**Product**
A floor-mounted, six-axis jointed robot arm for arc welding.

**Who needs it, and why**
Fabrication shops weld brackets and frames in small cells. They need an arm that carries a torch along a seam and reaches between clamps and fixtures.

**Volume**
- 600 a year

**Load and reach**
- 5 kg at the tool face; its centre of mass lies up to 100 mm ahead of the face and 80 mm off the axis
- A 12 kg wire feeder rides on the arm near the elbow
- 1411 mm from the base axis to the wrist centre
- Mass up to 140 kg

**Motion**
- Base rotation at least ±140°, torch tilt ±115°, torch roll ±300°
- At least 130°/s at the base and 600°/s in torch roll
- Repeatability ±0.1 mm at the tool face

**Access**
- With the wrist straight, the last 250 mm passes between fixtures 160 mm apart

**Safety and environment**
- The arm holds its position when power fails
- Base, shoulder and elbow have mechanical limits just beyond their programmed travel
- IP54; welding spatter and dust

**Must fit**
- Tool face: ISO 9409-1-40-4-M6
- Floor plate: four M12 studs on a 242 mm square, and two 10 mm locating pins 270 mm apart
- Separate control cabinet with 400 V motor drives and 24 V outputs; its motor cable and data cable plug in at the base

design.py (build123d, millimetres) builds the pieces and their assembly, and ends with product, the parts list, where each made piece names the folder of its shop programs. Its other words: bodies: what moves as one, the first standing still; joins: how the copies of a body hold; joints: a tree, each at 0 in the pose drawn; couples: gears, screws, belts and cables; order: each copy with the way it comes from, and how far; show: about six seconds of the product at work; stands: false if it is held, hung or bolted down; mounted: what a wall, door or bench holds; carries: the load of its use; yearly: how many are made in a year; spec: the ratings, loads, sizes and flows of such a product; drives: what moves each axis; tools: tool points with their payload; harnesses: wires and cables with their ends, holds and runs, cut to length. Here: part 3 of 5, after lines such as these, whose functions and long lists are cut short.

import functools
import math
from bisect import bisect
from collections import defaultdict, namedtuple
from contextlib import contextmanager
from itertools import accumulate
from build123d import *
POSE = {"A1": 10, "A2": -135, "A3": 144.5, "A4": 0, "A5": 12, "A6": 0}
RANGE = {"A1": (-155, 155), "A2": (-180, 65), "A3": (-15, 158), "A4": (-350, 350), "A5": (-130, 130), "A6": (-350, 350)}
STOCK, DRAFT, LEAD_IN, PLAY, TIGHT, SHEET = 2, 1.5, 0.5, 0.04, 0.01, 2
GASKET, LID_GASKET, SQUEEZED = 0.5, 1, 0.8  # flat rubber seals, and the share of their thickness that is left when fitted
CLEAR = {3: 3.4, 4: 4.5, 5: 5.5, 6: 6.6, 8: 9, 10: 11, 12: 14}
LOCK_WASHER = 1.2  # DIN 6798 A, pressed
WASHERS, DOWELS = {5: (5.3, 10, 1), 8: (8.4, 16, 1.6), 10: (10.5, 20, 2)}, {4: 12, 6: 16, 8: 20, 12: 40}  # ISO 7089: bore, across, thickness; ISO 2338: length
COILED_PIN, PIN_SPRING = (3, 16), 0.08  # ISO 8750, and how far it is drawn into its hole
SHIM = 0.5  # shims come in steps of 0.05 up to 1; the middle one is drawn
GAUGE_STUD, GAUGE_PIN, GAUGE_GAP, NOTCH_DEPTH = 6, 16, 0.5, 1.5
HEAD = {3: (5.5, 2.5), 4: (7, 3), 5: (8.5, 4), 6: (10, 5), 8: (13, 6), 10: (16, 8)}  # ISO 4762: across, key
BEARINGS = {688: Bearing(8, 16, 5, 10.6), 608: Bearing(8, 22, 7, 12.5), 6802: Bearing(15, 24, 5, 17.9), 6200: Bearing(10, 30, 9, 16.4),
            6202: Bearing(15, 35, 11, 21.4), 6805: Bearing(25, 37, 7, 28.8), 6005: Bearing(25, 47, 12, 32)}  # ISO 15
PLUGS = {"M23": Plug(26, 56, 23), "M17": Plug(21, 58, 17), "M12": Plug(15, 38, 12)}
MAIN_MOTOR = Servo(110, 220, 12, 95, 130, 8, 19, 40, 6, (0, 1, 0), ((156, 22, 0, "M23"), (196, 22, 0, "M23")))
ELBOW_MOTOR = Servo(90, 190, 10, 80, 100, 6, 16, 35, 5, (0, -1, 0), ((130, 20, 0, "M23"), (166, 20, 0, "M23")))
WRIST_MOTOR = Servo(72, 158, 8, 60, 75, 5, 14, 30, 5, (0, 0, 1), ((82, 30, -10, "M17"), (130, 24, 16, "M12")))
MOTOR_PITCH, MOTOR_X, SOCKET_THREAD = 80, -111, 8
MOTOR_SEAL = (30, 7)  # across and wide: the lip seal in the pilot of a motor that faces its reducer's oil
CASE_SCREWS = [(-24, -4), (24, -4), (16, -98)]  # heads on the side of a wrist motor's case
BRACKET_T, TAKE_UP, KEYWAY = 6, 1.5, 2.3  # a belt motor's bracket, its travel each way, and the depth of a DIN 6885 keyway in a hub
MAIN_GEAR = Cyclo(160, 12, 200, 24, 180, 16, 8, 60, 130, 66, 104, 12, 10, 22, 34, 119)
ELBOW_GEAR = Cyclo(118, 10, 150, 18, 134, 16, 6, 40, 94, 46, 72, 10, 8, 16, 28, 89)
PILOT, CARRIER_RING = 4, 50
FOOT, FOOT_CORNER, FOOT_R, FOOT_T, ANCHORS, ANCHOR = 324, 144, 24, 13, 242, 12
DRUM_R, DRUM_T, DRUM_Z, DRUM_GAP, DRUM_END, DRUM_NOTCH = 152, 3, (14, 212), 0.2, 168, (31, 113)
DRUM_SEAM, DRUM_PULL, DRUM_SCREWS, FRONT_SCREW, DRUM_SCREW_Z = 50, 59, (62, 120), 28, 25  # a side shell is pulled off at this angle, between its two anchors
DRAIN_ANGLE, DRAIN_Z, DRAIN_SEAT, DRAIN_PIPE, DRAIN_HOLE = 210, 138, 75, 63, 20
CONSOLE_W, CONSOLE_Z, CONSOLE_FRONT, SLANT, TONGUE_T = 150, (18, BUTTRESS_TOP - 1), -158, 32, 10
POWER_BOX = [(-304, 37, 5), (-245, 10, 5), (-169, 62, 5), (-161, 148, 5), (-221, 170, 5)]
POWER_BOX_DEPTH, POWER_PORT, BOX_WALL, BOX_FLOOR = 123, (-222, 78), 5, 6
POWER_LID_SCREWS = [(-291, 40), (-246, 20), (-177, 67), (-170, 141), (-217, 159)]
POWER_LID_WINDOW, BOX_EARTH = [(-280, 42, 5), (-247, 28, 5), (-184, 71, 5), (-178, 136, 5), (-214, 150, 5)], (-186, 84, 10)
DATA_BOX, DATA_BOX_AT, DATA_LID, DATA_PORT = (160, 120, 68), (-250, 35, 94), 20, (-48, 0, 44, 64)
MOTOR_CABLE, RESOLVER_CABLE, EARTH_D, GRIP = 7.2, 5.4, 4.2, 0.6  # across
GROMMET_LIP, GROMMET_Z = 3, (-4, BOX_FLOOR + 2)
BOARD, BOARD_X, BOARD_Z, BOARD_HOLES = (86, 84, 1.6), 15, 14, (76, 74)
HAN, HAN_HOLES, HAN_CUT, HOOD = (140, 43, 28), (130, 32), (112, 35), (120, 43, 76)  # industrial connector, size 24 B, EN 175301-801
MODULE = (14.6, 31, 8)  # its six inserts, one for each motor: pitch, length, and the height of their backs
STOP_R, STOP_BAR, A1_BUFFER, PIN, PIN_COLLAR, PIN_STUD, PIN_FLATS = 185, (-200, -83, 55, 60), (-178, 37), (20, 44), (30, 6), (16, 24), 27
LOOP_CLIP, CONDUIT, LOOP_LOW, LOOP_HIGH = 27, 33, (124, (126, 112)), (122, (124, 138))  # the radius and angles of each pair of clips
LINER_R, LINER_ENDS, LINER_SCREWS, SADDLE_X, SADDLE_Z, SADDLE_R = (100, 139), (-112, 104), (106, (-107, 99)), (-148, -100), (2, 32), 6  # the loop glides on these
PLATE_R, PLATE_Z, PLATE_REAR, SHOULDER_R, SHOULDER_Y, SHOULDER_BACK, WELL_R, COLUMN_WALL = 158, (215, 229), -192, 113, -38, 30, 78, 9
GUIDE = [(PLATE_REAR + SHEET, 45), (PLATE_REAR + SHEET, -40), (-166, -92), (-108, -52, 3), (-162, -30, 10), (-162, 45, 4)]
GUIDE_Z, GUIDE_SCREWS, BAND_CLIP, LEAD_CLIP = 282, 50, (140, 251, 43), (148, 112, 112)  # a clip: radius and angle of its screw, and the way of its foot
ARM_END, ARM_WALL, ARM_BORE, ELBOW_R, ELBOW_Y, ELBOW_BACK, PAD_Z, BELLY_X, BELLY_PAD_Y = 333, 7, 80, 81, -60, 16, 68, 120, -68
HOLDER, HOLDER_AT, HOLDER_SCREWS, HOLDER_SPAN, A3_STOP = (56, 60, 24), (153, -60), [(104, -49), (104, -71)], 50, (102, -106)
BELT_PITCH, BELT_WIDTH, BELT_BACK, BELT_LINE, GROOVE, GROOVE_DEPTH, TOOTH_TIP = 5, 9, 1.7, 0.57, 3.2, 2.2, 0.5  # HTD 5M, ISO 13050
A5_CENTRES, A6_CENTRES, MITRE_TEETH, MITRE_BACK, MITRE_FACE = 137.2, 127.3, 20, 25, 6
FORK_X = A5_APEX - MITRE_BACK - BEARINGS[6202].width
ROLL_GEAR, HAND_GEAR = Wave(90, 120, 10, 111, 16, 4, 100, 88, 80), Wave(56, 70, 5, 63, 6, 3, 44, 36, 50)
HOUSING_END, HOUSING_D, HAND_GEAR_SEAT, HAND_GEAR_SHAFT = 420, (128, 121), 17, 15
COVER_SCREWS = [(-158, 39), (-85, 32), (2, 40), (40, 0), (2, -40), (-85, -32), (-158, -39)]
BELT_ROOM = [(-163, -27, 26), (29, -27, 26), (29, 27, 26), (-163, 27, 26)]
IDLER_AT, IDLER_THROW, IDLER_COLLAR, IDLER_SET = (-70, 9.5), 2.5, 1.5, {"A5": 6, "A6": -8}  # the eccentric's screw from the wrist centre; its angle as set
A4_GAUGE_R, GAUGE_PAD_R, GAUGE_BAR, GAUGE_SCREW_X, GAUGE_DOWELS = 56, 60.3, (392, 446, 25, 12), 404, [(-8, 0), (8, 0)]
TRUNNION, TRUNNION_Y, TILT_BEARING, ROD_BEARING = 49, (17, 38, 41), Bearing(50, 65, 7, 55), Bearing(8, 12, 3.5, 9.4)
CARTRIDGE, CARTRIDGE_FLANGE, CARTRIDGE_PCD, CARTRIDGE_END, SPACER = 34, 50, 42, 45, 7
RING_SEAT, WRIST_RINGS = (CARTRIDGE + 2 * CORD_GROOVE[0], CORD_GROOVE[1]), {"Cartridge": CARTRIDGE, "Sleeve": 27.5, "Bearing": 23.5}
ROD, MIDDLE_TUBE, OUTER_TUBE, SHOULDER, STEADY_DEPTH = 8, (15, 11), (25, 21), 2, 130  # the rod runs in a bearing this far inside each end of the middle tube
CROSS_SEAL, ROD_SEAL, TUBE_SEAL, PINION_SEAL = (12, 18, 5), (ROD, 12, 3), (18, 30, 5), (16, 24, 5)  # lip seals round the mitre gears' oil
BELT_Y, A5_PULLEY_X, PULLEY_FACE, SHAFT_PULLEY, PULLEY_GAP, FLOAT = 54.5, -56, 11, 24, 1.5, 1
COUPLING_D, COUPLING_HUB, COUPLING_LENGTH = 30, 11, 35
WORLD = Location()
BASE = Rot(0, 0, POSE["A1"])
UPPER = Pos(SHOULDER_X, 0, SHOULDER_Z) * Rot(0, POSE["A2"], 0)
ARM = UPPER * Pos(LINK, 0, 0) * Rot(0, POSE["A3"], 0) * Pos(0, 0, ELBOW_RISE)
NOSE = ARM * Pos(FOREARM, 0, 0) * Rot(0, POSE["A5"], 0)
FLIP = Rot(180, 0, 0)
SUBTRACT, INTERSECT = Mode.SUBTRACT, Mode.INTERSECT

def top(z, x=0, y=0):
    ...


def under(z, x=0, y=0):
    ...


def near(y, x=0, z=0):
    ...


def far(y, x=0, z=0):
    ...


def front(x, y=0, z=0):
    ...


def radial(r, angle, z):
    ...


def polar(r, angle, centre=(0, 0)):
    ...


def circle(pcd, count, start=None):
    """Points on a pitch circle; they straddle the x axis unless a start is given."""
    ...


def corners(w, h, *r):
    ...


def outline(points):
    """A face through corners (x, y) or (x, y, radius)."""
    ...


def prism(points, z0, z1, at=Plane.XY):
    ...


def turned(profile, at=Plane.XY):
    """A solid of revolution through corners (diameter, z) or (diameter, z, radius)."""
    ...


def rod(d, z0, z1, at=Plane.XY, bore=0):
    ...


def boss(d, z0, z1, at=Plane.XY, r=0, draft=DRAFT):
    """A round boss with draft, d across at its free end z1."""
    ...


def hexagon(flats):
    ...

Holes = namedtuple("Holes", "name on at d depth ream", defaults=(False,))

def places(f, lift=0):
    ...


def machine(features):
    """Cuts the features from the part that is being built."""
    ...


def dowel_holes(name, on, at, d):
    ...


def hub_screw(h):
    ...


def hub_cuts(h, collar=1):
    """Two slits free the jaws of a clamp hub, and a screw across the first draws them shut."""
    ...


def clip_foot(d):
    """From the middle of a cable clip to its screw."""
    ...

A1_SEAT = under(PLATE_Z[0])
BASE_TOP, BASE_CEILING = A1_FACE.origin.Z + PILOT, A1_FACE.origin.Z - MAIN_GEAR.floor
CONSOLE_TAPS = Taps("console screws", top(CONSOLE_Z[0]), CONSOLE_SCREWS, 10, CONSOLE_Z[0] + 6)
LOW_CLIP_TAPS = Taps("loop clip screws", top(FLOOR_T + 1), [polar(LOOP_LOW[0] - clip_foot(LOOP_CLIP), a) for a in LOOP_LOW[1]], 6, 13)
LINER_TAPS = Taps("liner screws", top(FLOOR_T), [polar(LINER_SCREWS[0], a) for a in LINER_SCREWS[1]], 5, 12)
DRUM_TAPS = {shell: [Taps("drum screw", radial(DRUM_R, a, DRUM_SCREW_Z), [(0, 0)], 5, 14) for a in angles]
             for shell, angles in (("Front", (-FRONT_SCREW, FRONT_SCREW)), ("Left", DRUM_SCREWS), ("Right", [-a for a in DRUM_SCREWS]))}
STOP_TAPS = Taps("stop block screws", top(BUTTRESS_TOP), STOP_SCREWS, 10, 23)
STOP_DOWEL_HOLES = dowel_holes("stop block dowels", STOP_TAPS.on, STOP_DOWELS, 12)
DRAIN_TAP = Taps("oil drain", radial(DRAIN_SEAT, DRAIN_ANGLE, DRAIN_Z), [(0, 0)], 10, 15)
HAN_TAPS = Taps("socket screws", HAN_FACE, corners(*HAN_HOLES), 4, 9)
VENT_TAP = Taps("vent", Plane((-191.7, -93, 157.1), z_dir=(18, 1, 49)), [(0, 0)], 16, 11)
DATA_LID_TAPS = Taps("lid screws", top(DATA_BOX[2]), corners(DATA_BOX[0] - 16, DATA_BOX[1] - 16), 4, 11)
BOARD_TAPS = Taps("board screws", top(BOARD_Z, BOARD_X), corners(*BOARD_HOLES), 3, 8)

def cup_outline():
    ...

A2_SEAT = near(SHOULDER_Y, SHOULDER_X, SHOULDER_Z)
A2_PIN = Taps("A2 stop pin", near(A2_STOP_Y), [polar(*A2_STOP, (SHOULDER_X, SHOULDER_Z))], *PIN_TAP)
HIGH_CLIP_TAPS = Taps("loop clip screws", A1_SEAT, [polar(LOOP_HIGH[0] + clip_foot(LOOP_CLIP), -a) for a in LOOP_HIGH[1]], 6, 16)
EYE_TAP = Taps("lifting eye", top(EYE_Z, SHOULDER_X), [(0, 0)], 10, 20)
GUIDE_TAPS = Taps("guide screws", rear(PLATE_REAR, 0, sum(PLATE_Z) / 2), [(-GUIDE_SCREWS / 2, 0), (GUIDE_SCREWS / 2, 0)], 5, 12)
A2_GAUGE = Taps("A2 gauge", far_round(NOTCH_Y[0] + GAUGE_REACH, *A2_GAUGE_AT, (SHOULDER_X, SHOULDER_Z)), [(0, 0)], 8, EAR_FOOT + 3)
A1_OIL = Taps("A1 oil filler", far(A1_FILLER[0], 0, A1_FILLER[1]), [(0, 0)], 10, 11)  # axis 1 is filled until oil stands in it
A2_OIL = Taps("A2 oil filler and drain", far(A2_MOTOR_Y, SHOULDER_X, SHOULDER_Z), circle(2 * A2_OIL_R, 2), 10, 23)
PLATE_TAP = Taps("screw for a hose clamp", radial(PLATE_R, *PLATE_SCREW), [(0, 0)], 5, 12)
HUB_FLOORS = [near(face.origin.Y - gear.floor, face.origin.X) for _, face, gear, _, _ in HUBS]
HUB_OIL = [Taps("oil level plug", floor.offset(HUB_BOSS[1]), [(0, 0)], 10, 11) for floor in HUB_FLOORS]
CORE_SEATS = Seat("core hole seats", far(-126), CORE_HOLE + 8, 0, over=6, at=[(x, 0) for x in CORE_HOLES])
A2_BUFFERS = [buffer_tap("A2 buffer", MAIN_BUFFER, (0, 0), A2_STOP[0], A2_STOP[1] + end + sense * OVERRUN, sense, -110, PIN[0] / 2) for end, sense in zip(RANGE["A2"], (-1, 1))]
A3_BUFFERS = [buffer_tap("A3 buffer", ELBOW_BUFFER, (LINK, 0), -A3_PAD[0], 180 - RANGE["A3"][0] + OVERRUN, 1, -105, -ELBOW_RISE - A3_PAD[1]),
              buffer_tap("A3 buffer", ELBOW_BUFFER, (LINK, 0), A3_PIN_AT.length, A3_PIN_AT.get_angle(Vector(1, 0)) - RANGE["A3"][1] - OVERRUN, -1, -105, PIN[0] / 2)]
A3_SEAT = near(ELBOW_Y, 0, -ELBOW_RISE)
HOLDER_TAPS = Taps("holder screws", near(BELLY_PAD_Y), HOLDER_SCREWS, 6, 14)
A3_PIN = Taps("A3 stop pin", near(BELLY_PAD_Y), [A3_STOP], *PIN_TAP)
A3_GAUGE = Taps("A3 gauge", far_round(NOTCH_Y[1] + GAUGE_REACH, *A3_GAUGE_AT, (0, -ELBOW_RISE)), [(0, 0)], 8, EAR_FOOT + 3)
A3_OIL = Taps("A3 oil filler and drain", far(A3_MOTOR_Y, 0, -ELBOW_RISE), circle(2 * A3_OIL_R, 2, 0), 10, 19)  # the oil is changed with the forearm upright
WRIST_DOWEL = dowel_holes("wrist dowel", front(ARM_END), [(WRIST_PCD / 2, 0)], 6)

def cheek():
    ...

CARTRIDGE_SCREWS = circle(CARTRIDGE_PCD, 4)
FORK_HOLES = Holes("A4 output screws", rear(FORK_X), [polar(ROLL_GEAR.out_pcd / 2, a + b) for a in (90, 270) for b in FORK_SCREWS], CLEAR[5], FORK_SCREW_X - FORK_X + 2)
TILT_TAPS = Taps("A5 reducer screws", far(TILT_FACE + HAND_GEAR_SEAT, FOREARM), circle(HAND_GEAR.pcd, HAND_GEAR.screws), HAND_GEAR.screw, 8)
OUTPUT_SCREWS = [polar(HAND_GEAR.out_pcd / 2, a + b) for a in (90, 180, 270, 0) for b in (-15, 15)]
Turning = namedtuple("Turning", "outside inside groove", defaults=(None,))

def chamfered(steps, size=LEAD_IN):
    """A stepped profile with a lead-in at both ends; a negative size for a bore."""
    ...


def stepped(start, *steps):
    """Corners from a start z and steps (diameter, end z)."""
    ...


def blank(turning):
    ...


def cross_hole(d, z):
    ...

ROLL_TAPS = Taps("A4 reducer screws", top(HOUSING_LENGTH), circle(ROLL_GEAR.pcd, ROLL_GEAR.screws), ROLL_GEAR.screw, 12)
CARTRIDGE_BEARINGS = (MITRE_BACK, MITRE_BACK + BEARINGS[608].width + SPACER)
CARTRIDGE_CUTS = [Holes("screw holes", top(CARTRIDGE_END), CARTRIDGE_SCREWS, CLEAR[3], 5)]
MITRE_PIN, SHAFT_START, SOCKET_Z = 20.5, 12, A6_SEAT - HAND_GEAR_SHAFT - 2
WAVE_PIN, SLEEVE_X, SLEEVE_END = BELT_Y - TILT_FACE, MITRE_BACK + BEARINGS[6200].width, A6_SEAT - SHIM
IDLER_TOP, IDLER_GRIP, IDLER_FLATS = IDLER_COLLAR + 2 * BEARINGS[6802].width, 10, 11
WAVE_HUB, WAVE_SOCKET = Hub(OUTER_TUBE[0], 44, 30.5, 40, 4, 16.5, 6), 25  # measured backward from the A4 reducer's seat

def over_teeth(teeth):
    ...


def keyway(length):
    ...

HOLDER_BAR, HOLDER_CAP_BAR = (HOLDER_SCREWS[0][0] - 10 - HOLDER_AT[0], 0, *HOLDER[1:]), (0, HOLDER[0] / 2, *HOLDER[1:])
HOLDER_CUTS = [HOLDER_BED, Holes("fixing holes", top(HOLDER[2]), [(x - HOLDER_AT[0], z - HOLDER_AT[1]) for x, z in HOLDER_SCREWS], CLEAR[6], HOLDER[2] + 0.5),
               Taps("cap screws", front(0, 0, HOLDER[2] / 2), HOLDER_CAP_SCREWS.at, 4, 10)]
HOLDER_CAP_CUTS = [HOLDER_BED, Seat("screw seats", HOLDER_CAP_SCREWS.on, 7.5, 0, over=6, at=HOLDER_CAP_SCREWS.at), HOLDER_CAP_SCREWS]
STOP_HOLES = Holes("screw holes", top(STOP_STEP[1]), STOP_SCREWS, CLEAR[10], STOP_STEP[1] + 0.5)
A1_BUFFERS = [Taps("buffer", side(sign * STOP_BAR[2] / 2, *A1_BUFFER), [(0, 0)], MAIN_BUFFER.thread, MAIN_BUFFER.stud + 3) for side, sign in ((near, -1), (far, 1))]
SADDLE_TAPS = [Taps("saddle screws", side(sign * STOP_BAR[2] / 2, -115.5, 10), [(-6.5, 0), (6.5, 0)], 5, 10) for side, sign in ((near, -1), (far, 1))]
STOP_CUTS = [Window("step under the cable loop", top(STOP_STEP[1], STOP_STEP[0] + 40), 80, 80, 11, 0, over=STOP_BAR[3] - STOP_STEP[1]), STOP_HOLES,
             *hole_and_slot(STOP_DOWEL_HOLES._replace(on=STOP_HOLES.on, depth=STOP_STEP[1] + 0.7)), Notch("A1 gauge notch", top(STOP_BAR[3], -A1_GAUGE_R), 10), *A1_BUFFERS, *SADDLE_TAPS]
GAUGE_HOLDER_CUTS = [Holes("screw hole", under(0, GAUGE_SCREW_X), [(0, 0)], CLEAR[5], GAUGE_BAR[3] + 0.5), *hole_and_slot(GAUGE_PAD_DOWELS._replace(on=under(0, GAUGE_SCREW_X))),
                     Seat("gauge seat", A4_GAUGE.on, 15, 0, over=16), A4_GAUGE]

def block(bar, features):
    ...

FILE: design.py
def make_conduit_holder():
    return block(HOLDER_BAR, HOLDER_CUTS)


def make_holder_cap():
    return block(HOLDER_CAP_BAR, HOLDER_CAP_CUTS)


def make_gauge_holder():
    return block(GAUGE_BAR, GAUGE_HOLDER_CUTS)


def make_stop_block():
    return block(STOP_BAR, STOP_CUTS)


# ==== Sheet pieces
GUIDE_WALLS = (PLATE_Z[0] + 1, PLATE_Z[1] + 2)


def drum_shell(start, end, taps):
    with BuildPart() as part:
        with BuildSketch(Plane.XZ.rotated((0, 0, start))):
            with Locations((DRUM_R, DRUM_Z[0])):
                Rectangle(DRUM_T, DRUM_Z[1] - DRUM_Z[0], align=Align.MIN)
        revolve(axis=Axis.Z, revolution_arc=end - start)
        add([rod(CLEAR[6], -1, 3, f.on) for f in taps], mode=SUBTRACT)
    return part.part


def make_front_drum_shell():
    return drum_shell(DRUM_GAP - DRUM_SEAM, DRUM_SEAM - DRUM_GAP, DRUM_TAPS["Front"])


def make_left_drum_shell():
    with BuildPart() as part:
        add(drum_shell(DRUM_SEAM + DRUM_GAP, DRUM_END, DRUM_TAPS["Left"]))
        add(prism([(0, 0), polar(2 * DRUM_R, 180 - DRUM_NOTCH[0]), polar(2 * DRUM_R, 185)], 0, DRUM_NOTCH[1]), mode=SUBTRACT)
    return part.part


def make_right_drum_shell():
    with BuildPart() as part:
        add(make_left_drum_shell())
        mirror(about=Plane.XZ, mode=Mode.REPLACE)
        add(rod(DRAIN_HOLE, -1, DRUM_T + 1, radial(DRUM_R, DRAIN_ANGLE, DRAIN_Z)), mode=SUBTRACT)  # for the drain plug of axis 1
    return part.part


def make_loop_liner():  # the lower leg of the axis 1 loop rolls out on it
    with BuildPart() as part:
        with BuildSketch(Plane.XZ.rotated((0, 0, LINER_ENDS[0]))):
            with Locations((LINER_R[0], 0)):
                Rectangle(LINER_R[1] - LINER_R[0], SHEET, align=Align.MIN)
        revolve(axis=Axis.Z, revolution_arc=LINER_ENDS[1] - LINER_ENDS[0])
        add([rod(CLEAR[5], 0, SHEET, top(0, *p)) for p in LINER_TAPS.at], mode=SUBTRACT)
    return part.part

def make_loop_saddle():  # it carries the loop's upper leg over the stop block's screws
    (low, high), half = SADDLE_Z, STOP_BAR[2] / 2
    arch = lambda t: [(half + t, low), (half + t, high + t, SADDLE_R + t), (-half - t, high + t, SADDLE_R + t), (-half - t, low)]
    with BuildPart() as part:
        add(prism(arch(SHEET) + arch(0)[::-1], *SADDLE_X, front(0)))
        add([rod(CLEAR[5], -1, 3, Plane(p)) for f in SADDLE_TAPS for p in places(f)], mode=SUBTRACT)
    return part.part


def guide_walls():
    """Each wall of the guide: a plane at its end on the top's edge (x outward, y up), its length and its height."""
    for a, b, foot in zip(GUIDE, GUIDE[1:], GUIDE_WALLS):
        along = (Vector(b[:2]) - Vector(a[:2])).normalized()
        yield Plane(Vector(b[:2]) - along * 3, (along.Y, -along.X, 0), -along), math.dist(a[:2], b[:2]) - 6, GUIDE_Z - foot


def make_cable_guide():
    with BuildPart() as part:
        extrude(outline(GUIDE), SHEET, dir=(0, 0, 1))
        for on, length, height in guide_walls():
            add(prism([(-1, 0), (SHEET, 0, SHEET), (SHEET, -height), (2 * SHEET, -height), (2 * SHEET, SHEET, 2 * SHEET), (-1, SHEET)], 0, length, on))
        add([rod(CLEAR[5], -1, 3, Plane(Pos(0, 0, -GUIDE_Z) * p)) for p in places(GUIDE_TAPS)], mode=SUBTRACT)
    return part.part


def make_power_box_lid():
    with BuildPart() as part:
        with BuildSketch():
            add(outline(POWER_BOX))
            with Locations(POWER_LID_SCREWS):
                Circle(CLEAR[4] / 2, mode=SUBTRACT)
        extrude(amount=SHEET)
    return part.part


Gasket = namedtuple("Gasket", "edge window screws thickness")
COVER_GASKET = Gasket(cheek(), BELT_ROOM, COVER_SCREWS, GASKET)
POWER_LID_GASKET = Gasket(POWER_BOX, POWER_LID_WINDOW, POWER_LID_SCREWS, LID_GASKET)
DATA_LID_GASKET = Gasket(corners(*DATA_BOX[:2], 6), cup_outline(), DATA_LID_TAPS.at, LID_GASKET)


def gasket(g):
    with BuildPart() as part:
        with BuildSketch():
            add(outline(g.edge))
            add(outline(g.window), mode=SUBTRACT)
            with Locations(g.screws):
                Circle(CLEAR[4] / 2, mode=SUBTRACT)
        extrude(amount=g.thickness)
    return part.part


def make_cover_gasket():
    return gasket(COVER_GASKET)


def make_power_lid_gasket():
    return gasket(POWER_LID_GASKET)


def make_data_lid_gasket():
    return gasket(DATA_LID_GASKET)


# ==== Shims: each of the six mitre gears is set to its mounting distance by one
Shim = namedtuple("Shim", "bore d screws", defaults=((),))
CARTRIDGE_SHIM = Shim(CARTRIDGE + 0.4, CARTRIDGE_FLANGE, CARTRIDGE_SCREWS)
PINION_SHIM, ROD_SHIM, TUBE_SHIM = Shim(27.2, BEARINGS[6200].d - 0.2), Shim(12.5, BEARINGS[688].d - 0.2), Shim(MIDDLE_TUBE[0] + 0.1, 21)  # the last to DIN 988


def shim(s):
    with BuildPart() as part:
        with BuildSketch():
            Circle(s.d / 2)
            Circle(s.bore / 2, mode=SUBTRACT)
            if s.screws:
                with Locations(s.screws):
                    Circle(CLEAR[3] / 2, mode=SUBTRACT)
        extrude(amount=SHIM)
    return part.part


def make_cartridge_shim():
    return shim(CARTRIDGE_SHIM)


def make_pinion_shim():
    return shim(PINION_SHIM)


def make_rod_shim():
    return shim(ROD_SHIM)


def make_resolver_board():
    with BuildPart() as part:
        with BuildSketch():
            Rectangle(*BOARD[:2])
            with Locations(BOARD_TAPS.at):
                Circle(1.6, mode=SUBTRACT)
        extrude(amount=BOARD[2])
    return part.part


# ==== Bought: servo motors. The flange's face is z = 0 and the shaft points up
def motor_inside(m):
    """Bore of the case, and the z at which stator, brake and resolver begin and end."""
    return round(0.74 * m.side), [round(-f * m.length) for f in (0.16, 0.58, 0.62, 0.76, 0.87, 0.96)]


def motor_bearings(m):
    return -m.flange - 10, motor_inside(m)[1][3] - 13


def socket_mouths(m):
    way = Vector(m.plug_way)
    return [(Plane(Vector(m.side / 2 + high, aside, -back) + way * (PLUGS[plug].d / 2 + 4), (1, 0, 0), way), plug) for back, high, aside, plug in m.sockets]


def motor_earths(m):
    return [near(-m.side / 2, 0, -9), far(m.side / 2, 0, -9)]


def ring_groove(bore, at):
    """A face groove for an O-ring of 2 mm cord, ISO 3601-2."""
    return rod(bore + 5, -1.6, 0, at, bore - 0.4)


def make_motor_case(m):
    bore, z = motor_inside(m)
    slide = TAKE_UP * (m is WRIST_MOTOR)
    channel = m.pcd / 2 / math.sqrt(2) - HEAD[m.screw][0] / 2 - 1 - slide
    with BuildPart() as part:
        add(prism(corners(m.side, m.side, 0.12 * m.side), 12 - m.length, 0))
        add([prism([(i * channel, j * channel, HEAD[m.screw][0] / 2), (i * m.side, j * channel), (i * channel, j * m.side)], -m.length, -m.flange)
             for i, j in corners(2, 2)], mode=SUBTRACT)
        add([prism(corners(m.side + 2, m.side + 2), seam - 1, seam) - prism(corners(m.side - 2, m.side - 2), seam - 1, seam) for seam in (z[0], z[2])], mode=SUBTRACT)
        add([boss(m.side - 10, 13 - m.length, -m.length, r=3, draft=10), rod(m.pilot - PLAY, -1, 3)])
        for (mouth, plug), (back, high, aside, _) in zip(socket_mouths(m), m.sockets):
            d = PLUGS[plug].d
            add(prism([(-high - 2, -d / 2 - 1), (d / 2 + 2, -d / 2 - 1, 6), (d / 2 + 2, d / 2 + 1, 6), (-high - 2, d / 2 + 1)], -d - 6, 0, mouth))
            add(rod(PLUGS[plug].thread, -1, SOCKET_THREAD, mouth))
        add([rod(bore, z[3] - 1, z[0] + 4), rod(bore - 10, z[5] - 1, z[4] + 1), rod(m.shaft + 0.2, z[5], 3), *(rod(2 * m.shaft + 4, b, b + 10) for b in motor_bearings(m))], mode=SUBTRACT)
        with BuildSketch():
            with Locations(circle(m.pcd, 4)):
                SlotCenterToCenter(2 * slide, CLEAR[m.screw], 90) if slide else Circle(CLEAR[m.screw] / 2)
        extrude(amount=-m.flange, mode=SUBTRACT)
        add([rod(5, -10, 0, on) for on in motor_earths(m)] if m is WRIST_MOTOR else [ring_groove(m.pilot + 3, top(0)), rod(MOTOR_SEAL[0], 3 - MOTOR_SEAL[1], 3)], mode=SUBTRACT)
    return part.part


def make_case_screw():
    with BuildPart() as part:
        add(boss(5.5, 0, 1.8, r=1))
        add(prism(hexagon(2), 0.6, 2), mode=SUBTRACT)
    return part.part


def make_motor_stator(m):
    bore, z = motor_inside(m)
    with BuildPart() as part:
        add(rod(bore, z[1] + 8, z[0] - 8, bore=0.56 * bore + 1))
        with BuildSketch(top(z[1])):
            with PolarLocations(0.37 * bore, 12):
                Rectangle(0.13 * bore, 0.1 * bore)
        extrude(amount=z[0] - z[1], mode=SUBTRACT)
        add([rod(0.9 * bore, end, end + 8, bore=0.66 * bore) for end in (z[1], z[0] - 8)])
    return part.part


def make_motor_rotor(m):
    bore, z = motor_inside(m)
    with BuildPart() as part:
        add(turned([(0, z[5] + 1), *chamfered(stepped(z[5] + 1, (m.shaft, m.shaft_length))), (0, m.shaft_length)]))
        add([rod(0.56 * bore, z[1] + 8, z[0] - 8), rod(0.7 * bore, z[2] - 7, z[2] - 4), rod(m.shaft + 8, z[5] + 2, z[4] - 1)])  # magnets, brake disc, resolver rotor
        add(prism(corners(m.key, m.shaft_length - 12, m.key / 2), -3, m.key / 2 - 0.5, front(m.shaft / 2, 0, m.shaft_length / 2 + 4)))  # DIN 6885 A
    return part.part


def make_motor_brake(m):
    bore, z = motor_inside(m)
    with BuildPart() as part:
        add(rod(bore, z[3], z[2], bore=m.shaft + 6))
        add(rod(0.7 * bore + 2, z[2] - 7.2, z[2] - 3.8), mode=SUBTRACT)
    return part.part


def make_motor_resolver(m):
    bore, z = motor_inside(m)
    return rod(bore - 10, z[5], z[4], bore=m.shaft + 9)


def make_motor_bearing(m):
    return rod(2 * m.shaft + 4, 0, 10, bore=m.shaft + 0.05)


# ==== Bought: cycloidal reducers
def cyclo_inside(g):
    """Bore of the case, and the z at which the discs begin, part and end."""
    end = g.face - 2 * g.out_screw - 1
    return g.d - 8, (4, (4 + end) / 2, end)


def carrier_dowel(g):
    return dowel_holes("dowel", top(g.face), [(g.out_pcd / 2, 0)], g.screw)


def make_cyclo_case(g):
    bore, z = cyclo_inside(g)
    with BuildPart() as part:
        add(blank(Turning(chamfered(stepped(-g.spigot, (g.d - PLAY, 0), (g.flange_d, g.flange), (g.d, g.nose))), stepped(-g.spigot, (bore, z[0]), (bore - 12, z[2]), (bore, g.nose)))))
        add([ring_groove(g.d + 2, under(0)), *(rod(CLEAR[g.screw], 0, g.flange, top(0, *p)) for p in circle(g.pcd, g.screws))], mode=SUBTRACT)
    return part.part


def make_cyclo_carrier(g, m):
    _, z = cyclo_inside(g)
    with BuildPart() as part:
        add(turned([(m.shaft + 13.2, z[2]), *chamfered(stepped(z[2], (g.carrier - PLAY, g.face))), (m.shaft + 13.2, g.face)]))
        add([rod(g.carrier - PLAY, 1 - g.spigot, z[0], bore=m.shaft + 13.2), *(rod(0.1 * g.d, z[0], z[2], top(0, *p)) for p in circle(0.55 * g.d, 8))])
        add([ring_groove(CARRIER_RING, top(g.face)), *(rod(g.out_screw, -1.7 * g.out_screw, 0, top(g.face, *p)) for p in circle(g.out_pcd, g.out_screws))], mode=SUBTRACT)
        machine([carrier_dowel(g)])
    return part.part


def make_cyclo_crank(g, m):
    _, z = cyclo_inside(g)
    tip = m.shaft_length - g.motor_gap + 2
    with BuildPart() as part:
        add([rod(m.shaft + 13, 8 - g.motor_gap, z[2] + 10), *(rod(m.shaft + 26, a + 0.05, b - 0.05, top(0, throw)) for a, b, throw in zip(z, z[1:], (0.5, -0.5)))])
        add([rod(m.shaft + PLAY, -g.motor_gap, tip), prism(corners(m.key, m.key + PLAY), -g.motor_gap, tip, top(0, m.shaft / 2))], mode=SUBTRACT)
    return part.part


def make_cyclo_disc(g, m):
    bore, z = cyclo_inside(g)
    with BuildPart() as part:
        with BuildSketch():
            Circle((bore - 13) / 2)
            Circle((m.shaft + 27.4) / 2, mode=SUBTRACT)
            with Locations(circle(0.55 * g.d, 8)):
                Circle(0.05 * g.d + 0.5, mode=SUBTRACT)
        extrude(amount=z[1] - z[0] - 0.5)
    return part.part


def make_cyclo_bearing(g):
    return rod(cyclo_inside(g)[0], 0, g.screw, bore=g.carrier + 0.02)


# ==== Bought: strain-wave reducers with crossed-roller output bearings
ROLL_FACE = FORK_X - HOUSING_END


def make_roll_case():
    g = ROLL_GEAR
    with BuildPart() as part:
        add(blank(Turning(chamfered(stepped(-22, (g.d - PLAY, 0), (g.flange_d, g.flange))), stepped(-22, (WAVE_HUB.d + 0.1, -16), (64.4, -3), (80.1, g.flange)))))
        add([rod(CLEAR[g.screw], 0, g.flange, top(0, *p)) for p in ROLL_TAPS.at], mode=SUBTRACT)
    return part.part


def make_roll_flexspline():
    g = ROLL_GEAR
    with BuildPart() as part:
        add(blank(Turning(stepped(-14, (64, -2), (80, g.flange + 0.5), (g.output - PLAY, ROLL_FACE)), stepped(-14, (62, 14), (TUBE_SEAL[1], ROLL_FACE)))))
        add([ring_groove(CARRIER_RING, top(ROLL_FACE)), *(rod(5, -11, 0, top(ROLL_FACE, *p)) for p in FORK_HOLES.at)], mode=SUBTRACT)
    return part.part


def make_roll_wave_generator():
    with BuildPart() as part:
        add(blank(Turning(stepped(-20, (29.9, 4), (61.8, 14), (WAVE_HUB.d, WAVE_HUB.end)), chamfered(stepped(-20, (OUTER_TUBE[1], WAVE_SOCKET), (WAVE_HUB.bore, WAVE_HUB.end)), -LEAD_IN))))
        machine(hub_cuts(WAVE_HUB))
    return part.part


def make_hand_case():
    g, end = HAND_GEAR, HAND_GEAR_SEAT + HAND_GEAR.flange
    with BuildPart() as part:
        add(blank(Turning(chamfered(stepped(5, (g.d - PLAY, HAND_GEAR_SEAT), (g.flange_d - PLAY, end))), stepped(5, (g.output + 0.06, end - 2), (ROD + 0.1, end)))))
        add([rod(CLEAR[g.screw], HAND_GEAR_SEAT, end, top(0, *p)) for p in TILT_TAPS.at], mode=SUBTRACT)
    return part.part


def make_hand_flexspline():
    with BuildPart() as part:
        add(turned([(0, 0), *stepped(0, (HAND_GEAR.output - PLAY, 12), (43, 19)), (41.5, 19), (41.5, 11), (0, 11)]))
        add([rod(4, 0, 8, top(0, *p)) for p in OUTPUT_SCREWS], mode=SUBTRACT)
    return part.part


def make_hand_wave_generator(pinned):
    with BuildPart() as part:
        add([rod(41.3, 13, 19), rod(ROD, 13, HAND_GEAR_SEAT + HAND_GEAR.flange + HAND_GEAR_SHAFT)])
        if pinned:
            machine([cross_hole(ROD, WAVE_PIN)])
    return part.part


# ==== Bought: mitre gears, belts, coupling and bearings
def make_mitre_gear(module, bore, clamp=None):
    """The apex of the pitch cone is the origin, and the hub lies toward +z."""
    cone, base = math.pi / 4, math.asin(math.sin(math.pi / 4) * math.cos(math.radians(20)))
    heel = module * MITRE_TEETH / 2 / math.sin(cone)
    root, tip = cone - math.atan(1.25 * module / heel), cone + math.atan(0.95 * module / heel)
    involute = lambda g: math.acos(min(math.cos(g) / math.cos(base), 1)) / math.sin(base) - math.acos(min(math.tan(base) / math.tan(g), 1))
    half = lambda g: math.degrees(math.pi / 2 / MITRE_TEETH + involute(cone) - involute(g)) - 0.2

    def teeth(z):
        spot = lambda k, g, side: Vector(*polar(z * math.tan(g), 360 * k / MITRE_TEETH + side * half(g)), z)
        return Wire([e for k in range(MITRE_TEETH) for e in (
            Edge.make_line(spot(k, root, -1), spot(k, base, -1)), Edge.make_three_point_arc(*(spot(k, g, -1) for g in (base, cone, tip))),
            Edge.make_line(spot(k, tip, -1), spot(k, tip, 1)), Edge.make_three_point_arc(*(spot(k, g, 1) for g in (tip, cone, base))),
            Edge.make_line(spot(k, base, 1), spot(k, root, 1)), Edge.make_line(spot(k, root, 1), spot(k + 1, root, -1)))])

    back, toe, hub = heel * math.sqrt(2), (heel - MITRE_FACE) * math.cos(cone), bore + 10
    steps = [(hub, clamp.start), (clamp.d, clamp.end), (1.3 * bore, MITRE_BACK - SHIM)] if clamp else [(hub, MITRE_BACK - 1), (1.3 * bore, MITRE_BACK)]
    with BuildPart() as part:
        add(Solid.make_loft([teeth(toe), teeth(back * 0.56)], ruled=True))
        add(turned([(0, 0), (2 * back, 0), (0, back)]), mode=INTERSECT)
        add(turned([(0, back / 2), *stepped(back / 2, *steps), (0, steps[-1][1])]))
        add(rod(bore, 0, MITRE_BACK), mode=SUBTRACT)
        machine(hub_cuts(clamp) if clamp else [cross_hole(hub, MITRE_PIN)])
    return part.part


def belt_loop(teeth, centres, swing, out):
    """The line at a distance out from the tips of both pulleys' teeth, and under the idler if there is one."""
    wheels, spans = [((x, 0), over_teeth(n) / 2 + out) for x, n in zip((0, centres), teeth)], []
    if swing is not None:
        wheels.append((polar(IDLER_THROW, swing, (centres + IDLER_AT[0], IDLER_AT[1])), out - BELT_BACK - PLAY - BEARINGS[6802].d / 2))
    for (a, ra), (b, rb) in zip(wheels, wheels[1:] + wheels[:1]):
        outward = math.degrees(math.atan2(b[1] - a[1], b[0] - a[0]) + math.asin((ra - rb) / math.dist(a, b))) - 90
        spans.append(Edge.make_line(polar(ra, outward, a), polar(rb, outward, b)))
    return Wire([e for a, b in zip(spans, spans[1:] + spans[:1]) for e in (a, Edge.make_tangent_arc(a @ 1, a % 1, b @ 0))])


def make_belt(teeth, centres, swing=None):
    """The back of the belt, from the first pulley at the origin along +x."""
    with BuildPart() as part:
        with BuildSketch():
            add(Face(belt_loop(teeth, centres, swing, PLAY / 2 + BELT_BACK)))
            add(Face(belt_loop(teeth, centres, swing, PLAY / 2)), mode=SUBTRACT)
        extrude(amount=BELT_WIDTH / 2, both=True)
    return part.part


def coupling_jaws(count, z0, z1):
    return [prism([polar(r, 360 * k / count + a) for r, a in ((8, -15), (COUPLING_D, -15), (COUPLING_D, 15), (8, 15))], z0, z1) for k in range(count)]


def make_coupling_hub(bore):
    with BuildPart() as part:
        add([rod(COUPLING_D, 0, COUPLING_HUB), *coupling_jaws(3, COUPLING_HUB, COUPLING_LENGTH - COUPLING_HUB - 1.5)])
        add(rod(COUPLING_D, 0, COUPLING_LENGTH, bore=bore), mode=INTERSECT)
        add([prism(corners(COUPLING_D / 2, 1), 0, COUPLING_HUB, top(0, -COUPLING_D / 3)), *[keyway(COUPLING_HUB)] * (bore > ROD)], mode=SUBTRACT)
        add(rod(3, -5, 5, near(0, -11, COUPLING_HUB / 2)))  # the clamp screw across the slit
    return part.part


def make_coupling_spider():
    with BuildPart() as part:
        add(rod(COUPLING_D, COUPLING_HUB, COUPLING_LENGTH - COUPLING_HUB, bore=10))
        add(coupling_jaws(6, 0, COUPLING_LENGTH), mode=SUBTRACT)
    return part.part


def make_inner_ring(b):
    return blank(Turning(stepped(0, (b.ring, b.width)), chamfered(stepped(0, (b.bore, b.width)), -0.3)))


def make_outer_ring(b):
    return blank(Turning(chamfered(stepped(0, (b.d, b.width)), 0.3), stepped(0, (b.ring + 0.1, b.width))))


# ==== Bought: connectors
HOOD_GLAND = Plane((-HOOD[0] / 2 + 8, 0, HAN[2] + 52), (0, 1, 0), (-math.cos(math.radians(22)), 0, math.sin(math.radians(22))))
HOOD_GLAND_LENGTH, PANEL_SOCKET = 44, 14


def make_motor_socket():
    with BuildPart() as part:
        add([prism(corners(*HAN[:2], 4), 0, 4), prism(corners(*HOOD[:2], 5), 4, HAN[2])])
        add([prism(corners(76, 22, 5), 0, 3, side(y, 0, HAN[2] - 3)) for side, y in ((near, -HAN[1] / 2), (far, HAN[1] / 2))])  # locking lever
        add([boss(9, 0, 5, side(y, 0, 13), r=1) for side, y in ((near, -HAN[1] / 2), (far, HAN[1] / 2))])  # its pivots
        add([prism(corners(*HAN_CUT, 4), 0, HAN[2]), *(rod(CLEAR[4], 0, 4, top(0, *p)) for p in HAN_TAPS.at)], mode=SUBTRACT)
    return part.part


def make_insert_frame():
    with BuildPart() as part:
        add(prism(corners(*HAN_CUT, 4), MODULE[2], HAN[2]))
        add(prism(corners(6 * MODULE[0], MODULE[1]), 0, HAN[2]), mode=SUBTRACT)
    return part.part


def make_contact_insert():
    return prism(corners(MODULE[0] - 0.4, MODULE[1], 1), MODULE[2], HAN[2])


def make_motor_plug_hood():
    with BuildPart() as part:
        add(prism([(-HOOD[0] / 2, 0), (HOOD[0] / 2, 0), (HOOD[0] / 2, 34), (HOOD[0] / 2 - 22, HOOD[2]), (14 - HOOD[0] / 2, HOOD[2]), (-HOOD[0] / 2, 34)], -HOOD[1] / 2, HOOD[1] / 2, near(0, 0, HAN[2])))
        fillet([e for e in part.edges() if e.center().Z > HAN[2] + 1], 4)
        add([prism(hexagon(36), -4, 26, HOOD_GLAND), boss(28, 26, HOOD_GLAND_LENGTH, HOOD_GLAND, r=2, draft=8)])
        add([boss(7, 0, 5, side(y, 0, HAN[2] + 14), r=1) for side, y in ((near, -HOOD[1] / 2), (far, HOOD[1] / 2))])  # studs for the lever
    return part.part


def make_panel_socket(thread, d, length):
    with BuildPart() as part:
        add([rod(thread, -8, 0), prism(hexagon(thread + 3), 0, 4), rod(d, 4, length)])
    return part.part


def make_plug(p):
    return turned([(0, SOCKET_THREAD + 1), (p.thread, SOCKET_THREAD + 1), (p.thread, 0), *stepped(0, (p.d, 16), (p.d - 2, 18), (p.d - 1, p.length - 10)),
                   (p.d - 2, p.length - 10), (p.d - 4, p.length), (0, p.length)])


# ==== Bought: small parts
def make_cap_screw(d, length):
    across, key = HEAD[d]
    with BuildPart() as part:
        add(turned([(0, -length), (0.8 * d, -length), (d, 0.1 * d - length), (d, 0), (across, 0), (across, 0.9 * d), (across - 0.2 * d, d), (0, d)]))
        add(prism(hexagon(key), 0.45 * d, d), mode=SUBTRACT)
    return part.part


def make_set_screw():
    with BuildPart() as part:
        add(turned([(0, -5), (3.1, -5), (4, -4.5), (4, 0), (0, 0)]))
        add(prism(hexagon(2), -2, 0), mode=SUBTRACT)
    return part.part


def make_button_screw(d, length):
    with BuildPart() as part:
        add(turned([(0, -length), (0.8 * d, -length), (d, 0.1 * d - length), (d, 0), (1.9 * d, 0), (1.9 * d, 0.08 * d), (1.5 * d, 0.4 * d, 0.8 * d), (0.76 * d, 0.55 * d), (0, 0.55 * d)]))
        add(prism(hexagon(0.6 * d), 0.2 * d, d), mode=SUBTRACT)
    return part.part


def make_pin(d, length, bore=0):
    return blank(Turning(chamfered(stepped(0, (d, length)), 0.1 * d), stepped(0, (bore, length))))


def make_washer(bore, d, thickness):
    return rod(d, 0, thickness, bore=bore)


def make_anchor_nut():
    with BuildPart() as part:
        add(prism(hexagon(18), 0, 10.8))
        add(blank(Turning(chamfered(stepped(0, (21, 10.8)), 1.4), stepped(0, (ANCHOR, 10.8)))), mode=INTERSECT)
    return part.part


def make_studded(thread, stud, d, height):
    """A round body on a threaded stud: buffers, plugs and gauge cartridges."""
    return turned([(0, -stud), (thread, -stud), (thread, 0), (d, 0), (d, height, min(0.15 * d, 0.75 * height)), (0, height)])


def make_buffer(b):
    return make_studded(b.thread, b.stud, b.d, b.height)


def make_gauge_cartridge():
    with BuildPart() as part:
        add([make_studded(8, GAUGE_STUD, 13, 18), turned([(0, 0), (3, 0), (3, 2.5 - GAUGE_PIN), (0.4, -GAUGE_PIN), (0, -GAUGE_PIN)])])
    return part.part


def make_drain_pipe():
    with BuildPart() as part:
        add([rod(10, -12, 0), prism(hexagon(14), 0, DRAIN_PIPE)])
        add([rod(6, -12, DRAIN_PIPE), rod(10, DRAIN_PIPE - 11, DRAIN_PIPE)], mode=SUBTRACT)
    return part.part


def grommet_holes(g):
    return circle(g.pcd, len(g.cables), g.start)


def make_grommet(g):
    """Each cable has a hole of its own: the outer half seals on its jacket, and the inner half presses on its screen, which is folded back over the jacket."""
    (z0, z1), lip = GROMMET_Z, g.hole + 2 * GROMMET_LIP
    with BuildPart() as part:
        add(blank(Turning(chamfered(stepped(z0, (g.hole + GROMMET_LIP, 0), (g.hole + 1, BOX_FLOOR), (lip, z1)), 1), stepped(z0, (0, z1)))))
        add([rod(d - GRIP, z0, z1, top(0, *p)) for d, p in zip(g.cables, grommet_holes(g))], mode=SUBTRACT)
    return part.part


def make_screw_plug(thread, stud, d, height, key):
    with BuildPart() as part:
        add(make_studded(thread, stud, d, height))
        add(prism(hexagon(key), -2, height), mode=SUBTRACT)
    return part.part


def make_vent():
    with BuildPart() as part:
        add([make_studded(VENT_TAP.d, 7, 22, 12), prism(hexagon(24), 0, 6)])
    return part.part


def make_lifting_eye():
    with BuildPart() as part:
        add(Pos(0, 0, 24) * Rot(90, 0, 0) * Solid.make_torus(17.5, 5))
        add(turned([(0, -17), (10, -17), (10, 0), (25, 0), (25, 3), (15, 9), (0, 9)]))
    return part.part


def make_cap(hole):
    return turned([(0, 2), (hole + 6, 2, 1), (hole + 6, 0), (hole + 1, 0), (hole + 1, -4), (hole - 1, -5), (hole - 4, -5), (hole - 4, 0), (0, 0)])


def make_cable_clip(d):
    with BuildPart() as part:
        add([rod(d + 4, -7, 7, near(0, 0, d / 2 + 2)), prism([(0, -7), (clip_foot(d) + 7, -7, 6), (clip_foot(d) + 7, 7, 6), (0, 7)], 0, 2)])
        add([rod(d, -8, 8, near(0, 0, d / 2 + 2)), rod(CLEAR[6], 0, 2, top(0, clip_foot(d)))], mode=SUBTRACT)
    return part.part


def make_o_ring(bore, cord=2):
    return Solid.make_torus((bore + cord) / 2, cord / 2)


def make_shaft_seal(bore, d, width):
    k = min((d - bore) / 12, 1)
    return turned([(d + 0.3 * k, 0), (d + 0.3 * k, width), (bore + 3 * k, width), (bore - k, 1.5 * k), (bore + 3 * k, 0.5 * k),
                   (bore + 5 * k, width - 1.5 * k), (d - 3 * k, width - 1.5 * k), (d - 3 * k, 0)])


# ==== Copies, in the order of assembly
PLACES, BODIES, STEPS, JOINS, JOINTS, COUPLES = defaultdict(list), defaultdict(list, base=[]), [[]], [], [], []


def put(piece, link, *spots):
    names = [f"{piece}-{len(PLACES[piece]) + k + 1}" for k in range(len(spots))]
    PLACES[piece] += spots
    BODIES[link] += names
    return names


def spot(frame, x=0, y=0, z=0):
    return [round(v, 3) for v in (frame * Pos(x, y, z)).position]


def way(frame, x=0, y=0, z=1):
    return [round(v, 6) for v in ((frame * Pos(x, y, z)).position - frame.position).normalized()]


def place_of(name):
    piece, _, number = name.rpartition("-")
    return PLACES[piece][int(number) - 1]


def fit(names, travel=0, side=None):
    """A step: the copies come from that side, or along the first one's own z (a negative travel: from below)."""
    side = side or travel and way(place_of(names[0]), z=math.copysign(1, travel))
    STEPS[-1].append({"put": names, "from": side, "travel": abs(travel)} if travel else {"put": names})
    return names


def fit_round(names, travel, aside):
    """A step for a copy that comes in from the side, and then along its own z."""
    STEPS[-1].append({"put": names, "path": [[travel * v for v in way(place_of(names[0]))], aside]})
    return names


@contextmanager
def group(name):
    STEPS.append([])
    yield ["@" + name]
    steps = STEPS.pop()
    STEPS[-1].append({"group": name, "steps": steps})


def screws(size, link, frame, holes, grip):
    """Cap screws in a pattern of holes, their heads a grip above its plane."""
    return fit(put(f"Screw {size}", link, *[frame * p for p in places(holes, grip)]), int(size.partition("x")[2]) + 2)


def pattern(on, points):
    return Holes("", on, points, 0, 0)


def carrier_screws(size, link, frame, floor, g):
    """Hard washers spread their load on the casting."""
    holes = pattern(floor, circle(g.out_pcd, g.out_screws))
    fit(put(f"Washer M{g.out_screw}", link, *[frame * p for p in places(holes)]), 12)
    screws(size, link, frame, holes, WASHERS[g.out_screw][2])


def dowels(link, frame, holes, into):
    for pin in fit(put(f"Dowel {holes.d}", link, *[frame * p for p in places(holes, -DOWELS[holes.d] / 2)]), DOWELS[holes.d]):
        press(pin, into)


def cross_pin(link, frame, z, hub, axle):
    """A coiled pin through hub and shaft; it springs into both, so that the drive reverses without play."""
    pin, = fit(put("Coiled pin", link, frame * radial(-COILED_PIN[1] / 2, 0, z).location), 26)
    press(pin, hub), press(pin, axle)


def clamp_hub(size, link, h, hub, axle):
    """The screw of a clamp hub: class 12.9 with thread locker, M3 at 1.5 Nm and M4 at 3 Nm."""
    fit(put(f"Screw {size}", link, place_of(hub) * hub_screw(h).location), 24)
    JOINS.append([hub, axle, "clamp"])


def screw_in(piece, link, frame, *taps, travel=20):
    for f in taps:
        fit(put(piece, link, *[frame * p for p in places(f)]), travel)


def o_ring(bore, link, face):
    fit(put(f"O-ring {bore}", link, face * Pos(0, 0, -0.8)), 20)


def bearing(number, inner_link, outer_link, frame, travel):
    return fit(put(f"Bearing {number} inner ring", inner_link, frame) + put(f"Bearing {number} outer ring", outer_link, frame), travel)


def press(a, b):
    JOINS.append([a, b, "press"])


def hinge(name, on, moves, frame):
    limits = {"range": [end - POSE[name] for end in RANGE[name]]} if name in RANGE else {}
    JOINTS.append({"name": name, "type": "hinge", "on": on, "moves": moves, "at": spot(frame), "axis": way(frame), **limits})


def couple(follows, drive, between, **how):
    COUPLES.append({"follows": follows, "drive": drive, "between": between, **how})


MOTORS = {}


def servo(axis, kind, m, link, frame):
    case, stator, brake, resolver = (put(f"{kind} motor {part}", link, frame)[0] for part in ("case", "stator", "brake", "resolver"))
    rotor, = put(f"{kind} motor rotor", f"{axis} rotor", frame)
    heads = put("Wrist motor case screw", link, *[frame * near(-m.side / 2, *p).location for p in CASE_SCREWS]) if m is WRIST_MOTOR else []
    seal = [] if m is WRIST_MOTOR else put(f"{kind} motor shaft seal", link, frame * Pos(0, 0, 3) * FLIP)
    fit([case, stator, brake, resolver, rotor, *heads, *seal, *put(f"{kind} motor bearing", link, *[frame * Pos(0, 0, z) for z in motor_bearings(m)])])
    MOTORS[axis] = {"case": case, "by": [stator, rotor], "frame": frame, "type": m, "link": link}


def motor_screws(axis, size):
    m = MOTORS[axis]
    holes, grip = pattern(under(0), circle(m["type"].pcd, 4)), m["type"].flange
    if m["type"] is WRIST_MOTOR:  # washers bridge the slots in its flange
        for p in places(holes, grip):
            fit_round(put(f"Washer M{WRIST_MOTOR.screw}", m["link"], m["frame"] * p), 12, [60 * v for v in way(m["frame"], p.position.X, 0, 0)])
        grip += WASHERS[WRIST_MOTOR.screw][2]
    screws(size, m["link"], m["frame"], holes, grip)


def main_drive(axis, kind, g, m, link, output_link, seat, swing, turn, sizes):
    """A cycloidal reducer on its seat, its carrier swung with the output, and the motor behind it, its sockets turned to one side."""
    frame, output, z = seat * Rot(0, 0, turn), seat * Rot(0, 0, swing), cyclo_inside(g)[1]
    with group(f"{axis} reducer") as reducer:
        case, carrier, crank = put(f"{kind} reducer case", link, seat), put(f"{kind} reducer carrier", output_link, output), put(f"{kind} reducer crankshaft", f"{axis} rotor", frame)
        fit(case + carrier + crank + put(f"{kind} reducer disc", output_link, *[output * Pos(0, 0, v) for v in (z[0], z[1] + 0.5)])
            + put(f"{kind} reducer bearing", link, seat * Pos(0, 0, z[0] - g.screw), seat * Pos(0, 0, z[2])) + put(f"{kind} reducer shaft seal", link, seat * Pos(0, 0, g.nose - 4)))
        o_ring(g.d + 2, link, seat * FLIP)
        o_ring(CARRIER_RING, output_link, seat * Pos(0, 0, g.face))
        dowels(output_link, output, carrier_dowel(g), *carrier)
    fit(reducer, 120, way(seat))
    screws(sizes[0], link, seat, pattern(top(0), circle(g.pcd, g.screws)), g.flange)
    with group(f"{axis} motor") as motor:
        servo(axis, kind, m, link, frame * Pos(0, 0, -g.motor_gap))
        o_ring(m.pilot + 3, link, seat * Pos(0, 0, -g.motor_gap))
    fit(motor, 320, way(seat, z=-1))
    motor_screws(axis, sizes[1])
    couple(f"{axis} rotor", axis, crank + carrier, ratio=-g.ratio if axis == "A3" else g.ratio, unit=True)


def hand_reducer(kind, link, output_link, input_link, frame):
    return put(f"{kind} reducer case", link, frame) + put(f"{kind} reducer flexspline", output_link, frame) + put(f"{kind} reducer wave generator", input_link, frame)


def cross_drive(name, link, frame, mesh, gear, screw="M3x10"):
    """A sealed cartridge with its shaft and mitre gear; the frame's origin is the gears' apex. Gives the gear and the shaft."""
    turning, inside = frame * Rot(0, 0, mesh + 180 / MITRE_TEETH), frame * Pos(0, 0, CARTRIDGE_BEARINGS[1] - SPACER)
    with group(name) as unit:
        cartridge, = fit(put("Bearing cartridge", link, frame))
        rings = [bearing(608, name, link, frame * Pos(0, 0, CARTRIDGE_BEARINGS[1]), -25)]
        spacer, = fit(put("Bearing spacer", link, inside), -20)
        press(spacer, cartridge), press(*fit(put("Cross shaft seal", link, inside * Pos(0, 0, 1)), -20), spacer)
        axle, = fit(put("Cross shaft", name, turning), -50)
        rings.append(bearing(608, name, link, frame * Pos(0, 0, CARTRIDGE_BEARINGS[0]), -25))
        for inner, outer in rings:
            press(inner, axle), press(outer, cartridge)
        wheel, = fit(put(gear, name, turning), -20)
        cross_pin(name, turning, MITRE_PIN, wheel, axle)
        fit(put("Cartridge shim", link, frame * Pos(0, 0, TRUNNION_Y[2])), -35)
        fit(put("Cartridge O-ring", link, frame * Pos(0, 0, TRUNNION_Y[2] - RING_SEAT[1] / 2)), -35)
    fit(unit, 60, way(frame))
    screws(screw, link, frame, CARTRIDGE_CUTS[0], 0)
    return wheel, axle


def fork_belt(axis, driver, driven_link, driven, driven_frame, idler_tap):
    """Pulleys and belt on two shafts; then the idler, which is swung about its screw onto the belt's back until the belt is taut."""
    screw, wheels = ARM * places(idler_tap)[0], [("fork", f"{axis} fork shaft", place_of(driver), driver), ("head", driven_link, driven_frame, driven)]
    for k, (end, link, frame, axle) in enumerate(wheels if axis == "A6" else wheels[::-1]):  # the pulley with its flange inside goes on first
        if k:
            fit(put(f"{axis} fork belt", "fork", Location(spot(place_of(driver), z=BELT_Y), screw.orientation)), 25)
        cross_pin(link, frame, BELT_Y, *fit(put(f"{axis} {end} pulley", link, frame), 25), axle)
    frame = screw * Rot(0, 0, IDLER_SET[axis]) * Pos(IDLER_THROW, 0, 0)
    with group(f"{axis} idler") as idler:
        eccentric, = fit(put("Idler eccentric", "fork", frame))
        for z in (IDLER_COLLAR, IDLER_COLLAR + BEARINGS[6802].width):
            inner, outer = bearing(6802, "fork", f"{axis} idler", frame * Pos(0, 0, z), 15)
            press(inner, eccentric)
    fit(idler, 20, way(frame))
    screws("M4x20", "fork", ARM, idler_tap, IDLER_GRIP)
    return outer


def clip(d, link, screw, turn):
    """A cable clip whose foot lies under a screw; gives its copy and the frame of its middle, y along the cables."""
    frame = screw * Rot(0, 0, turn) * Pos(-clip_foot(d), 0, 0)
    name, = fit(put(f"Cable clip {d}", link, frame), 25)
    fit(put("Screw M6x10", link, screw * Pos(0, 0, 2)), 12)
    return name, frame * Pos(0, 0, d / 2 + 2)


def earth(d, length, link, face, lug=1):
    """An earth screw with its lock washer, and room for a ring lug under them."""
    fit(put(f"Earth lock washer M{d}", link, face * Pos(0, 0, lug)), 3 * length)
    fit(put(f"Screw M{d}x{length}", link, face * Pos(0, 0, lug + LOCK_WASHER)), 3 * length)
    return face


def along_arm(x, y=0):
    return ARM * front(x, y).location


# -- Base and column
fit(put("Base", "base", BASE))
fit(put("Console", "base", BASE), 80, way(BASE, -1, 0, 0))

screws("M10x25", "base", BASE, CONSOLE_TAPS, TONGUE_T)
screw_in("Drain pipe", "base", BASE, DRAIN_TAP)
fit(put("Oil plug", "base", BASE * DRAIN_TAP.on.offset(DRAIN_PIPE).location), 20)
STOP = BASE * STOP_TAPS.on.location
dowels("base", BASE, STOP_DOWEL_HOLES, "Base-1")
fit(put("Stop block", "base", STOP), 30)
screws("M10x40", "base", STOP, STOP_HOLES, 0)
screw_in("Buffer", "base", STOP, *A1_BUFFERS)
fit(put("Loop saddle", "base", STOP), 40)
fit(put("Loop liner", "base", BASE * LINER_TAPS.on.location), 150)
for frame, taps in ((BASE, LINER_TAPS), *((STOP, f) for f in SADDLE_TAPS)):
    fit(put("Drum screw", "base", *[frame * p for p in places(taps, SHEET)]), 12)
LOW_CLIPS = [clip(LOOP_CLIP, "base", BASE * p, a + 180) for p, a in zip(places(LOW_CLIP_TAPS), LOOP_LOW[1])]
with group("column") as column:
    fit(put("Column", "column", WORLD))
    screw_in("Oil plug", "column", WORLD, A1_OIL, A2_OIL)
    main_drive("A1", "Main", MAIN_GEAR, MAIN_MOTOR, "column", "base", A1_SEAT.location, -POSE["A1"], 180, ("M8x40", "M8x25"))
    main_drive("A2", "Main", MAIN_GEAR, MAIN_MOTOR, "column", "link", A2_SEAT.location, -POSE["A2"], 180, ("M8x40", "M8x25"))
    screw_in("Stop pin", "column", WORLD, A2_PIN, travel=30)
    screw_in("Gauge cartridge", "column", WORLD, A2_GAUGE)
    screw_in("Lifting eye", "column", WORLD, EYE_TAP)
    screws("M5x10", "column", WORLD, PLATE_TAP, 0)
    HIGH_CLIPS = [clip(LOOP_CLIP, "column", p, -a) for p, a in zip(places(HIGH_CLIP_TAPS), LOOP_HIGH[1])]
fit(column, 200, [0, 0, 1])
carrier_screws("M10x40", "base", BASE, under(BASE_CEILING), MAIN_GEAR)

# -- Link arm
with group("link") as link_arm:
    fit(put("Link arm", "link", UPPER))
    for cap in fit(put("Core cap", "link", *[UPPER * p for p in places(CORE_SEATS)]), 15):
        press(cap, "Link arm-1")
    screw_in("Oil plug", "link", UPPER, *HUB_OIL, travel=90)
    screw_in("Shoulder buffer", "link", UPPER, *A2_BUFFERS, travel=15)
    screw_in("Elbow buffer", "link", UPPER, *A3_BUFFERS, travel=12)
fit(link_arm, 100, [0, -1, 0])
carrier_screws("M10x40", "link", UPPER, HUB_FLOORS[0], MAIN_GEAR)

# -- Forearm
with group("forearm") as forearm:
    fit(put("Forearm", "forearm", ARM))
    screw_in("Oil plug", "forearm", ARM, A3_OIL)
    main_drive("A3", "Elbow", ELBOW_GEAR, ELBOW_MOTOR, "forearm", "link", ARM * A3_SEAT.location, POSE["A3"], 90, ("M6x30", "M6x20"))
    screw_in("Stop pin", "forearm", ARM, A3_PIN, travel=30)
    screw_in("Gauge cartridge", "forearm", ARM, A3_GAUGE)
    HOLDER_FRAME = ARM * near(BELLY_PAD_Y, *HOLDER_AT).location
    fit(put("Conduit holder", "forearm", HOLDER_FRAME), 60)
    screws("M6x35", "forearm", ARM, HOLDER_TAPS, HOLDER[2])
    dowels("forearm", ARM, WRIST_DOWEL, "Forearm-1")
fit(forearm, 150, [0, 1, 0])
carrier_screws("M8x30", "link", UPPER, HUB_FLOORS[1], ELBOW_GEAR)

# -- Wrist, built on the bench with its three shafts. The mitre gears run in oil, ISO VG 68: 25 ml in the fork and 20 ml in the head.
# The head's joint faces to its trunnion and both reducers are closed with flange sealant.
# Each mitre pair is first tried dry, and shimmed to a central contact mark and 0.15 to 0.22 of backlash.
SHAFTS, HAND_AXIS, HOUSING = along_arm(0), NOSE * front(0).location, along_arm(ARM_END)
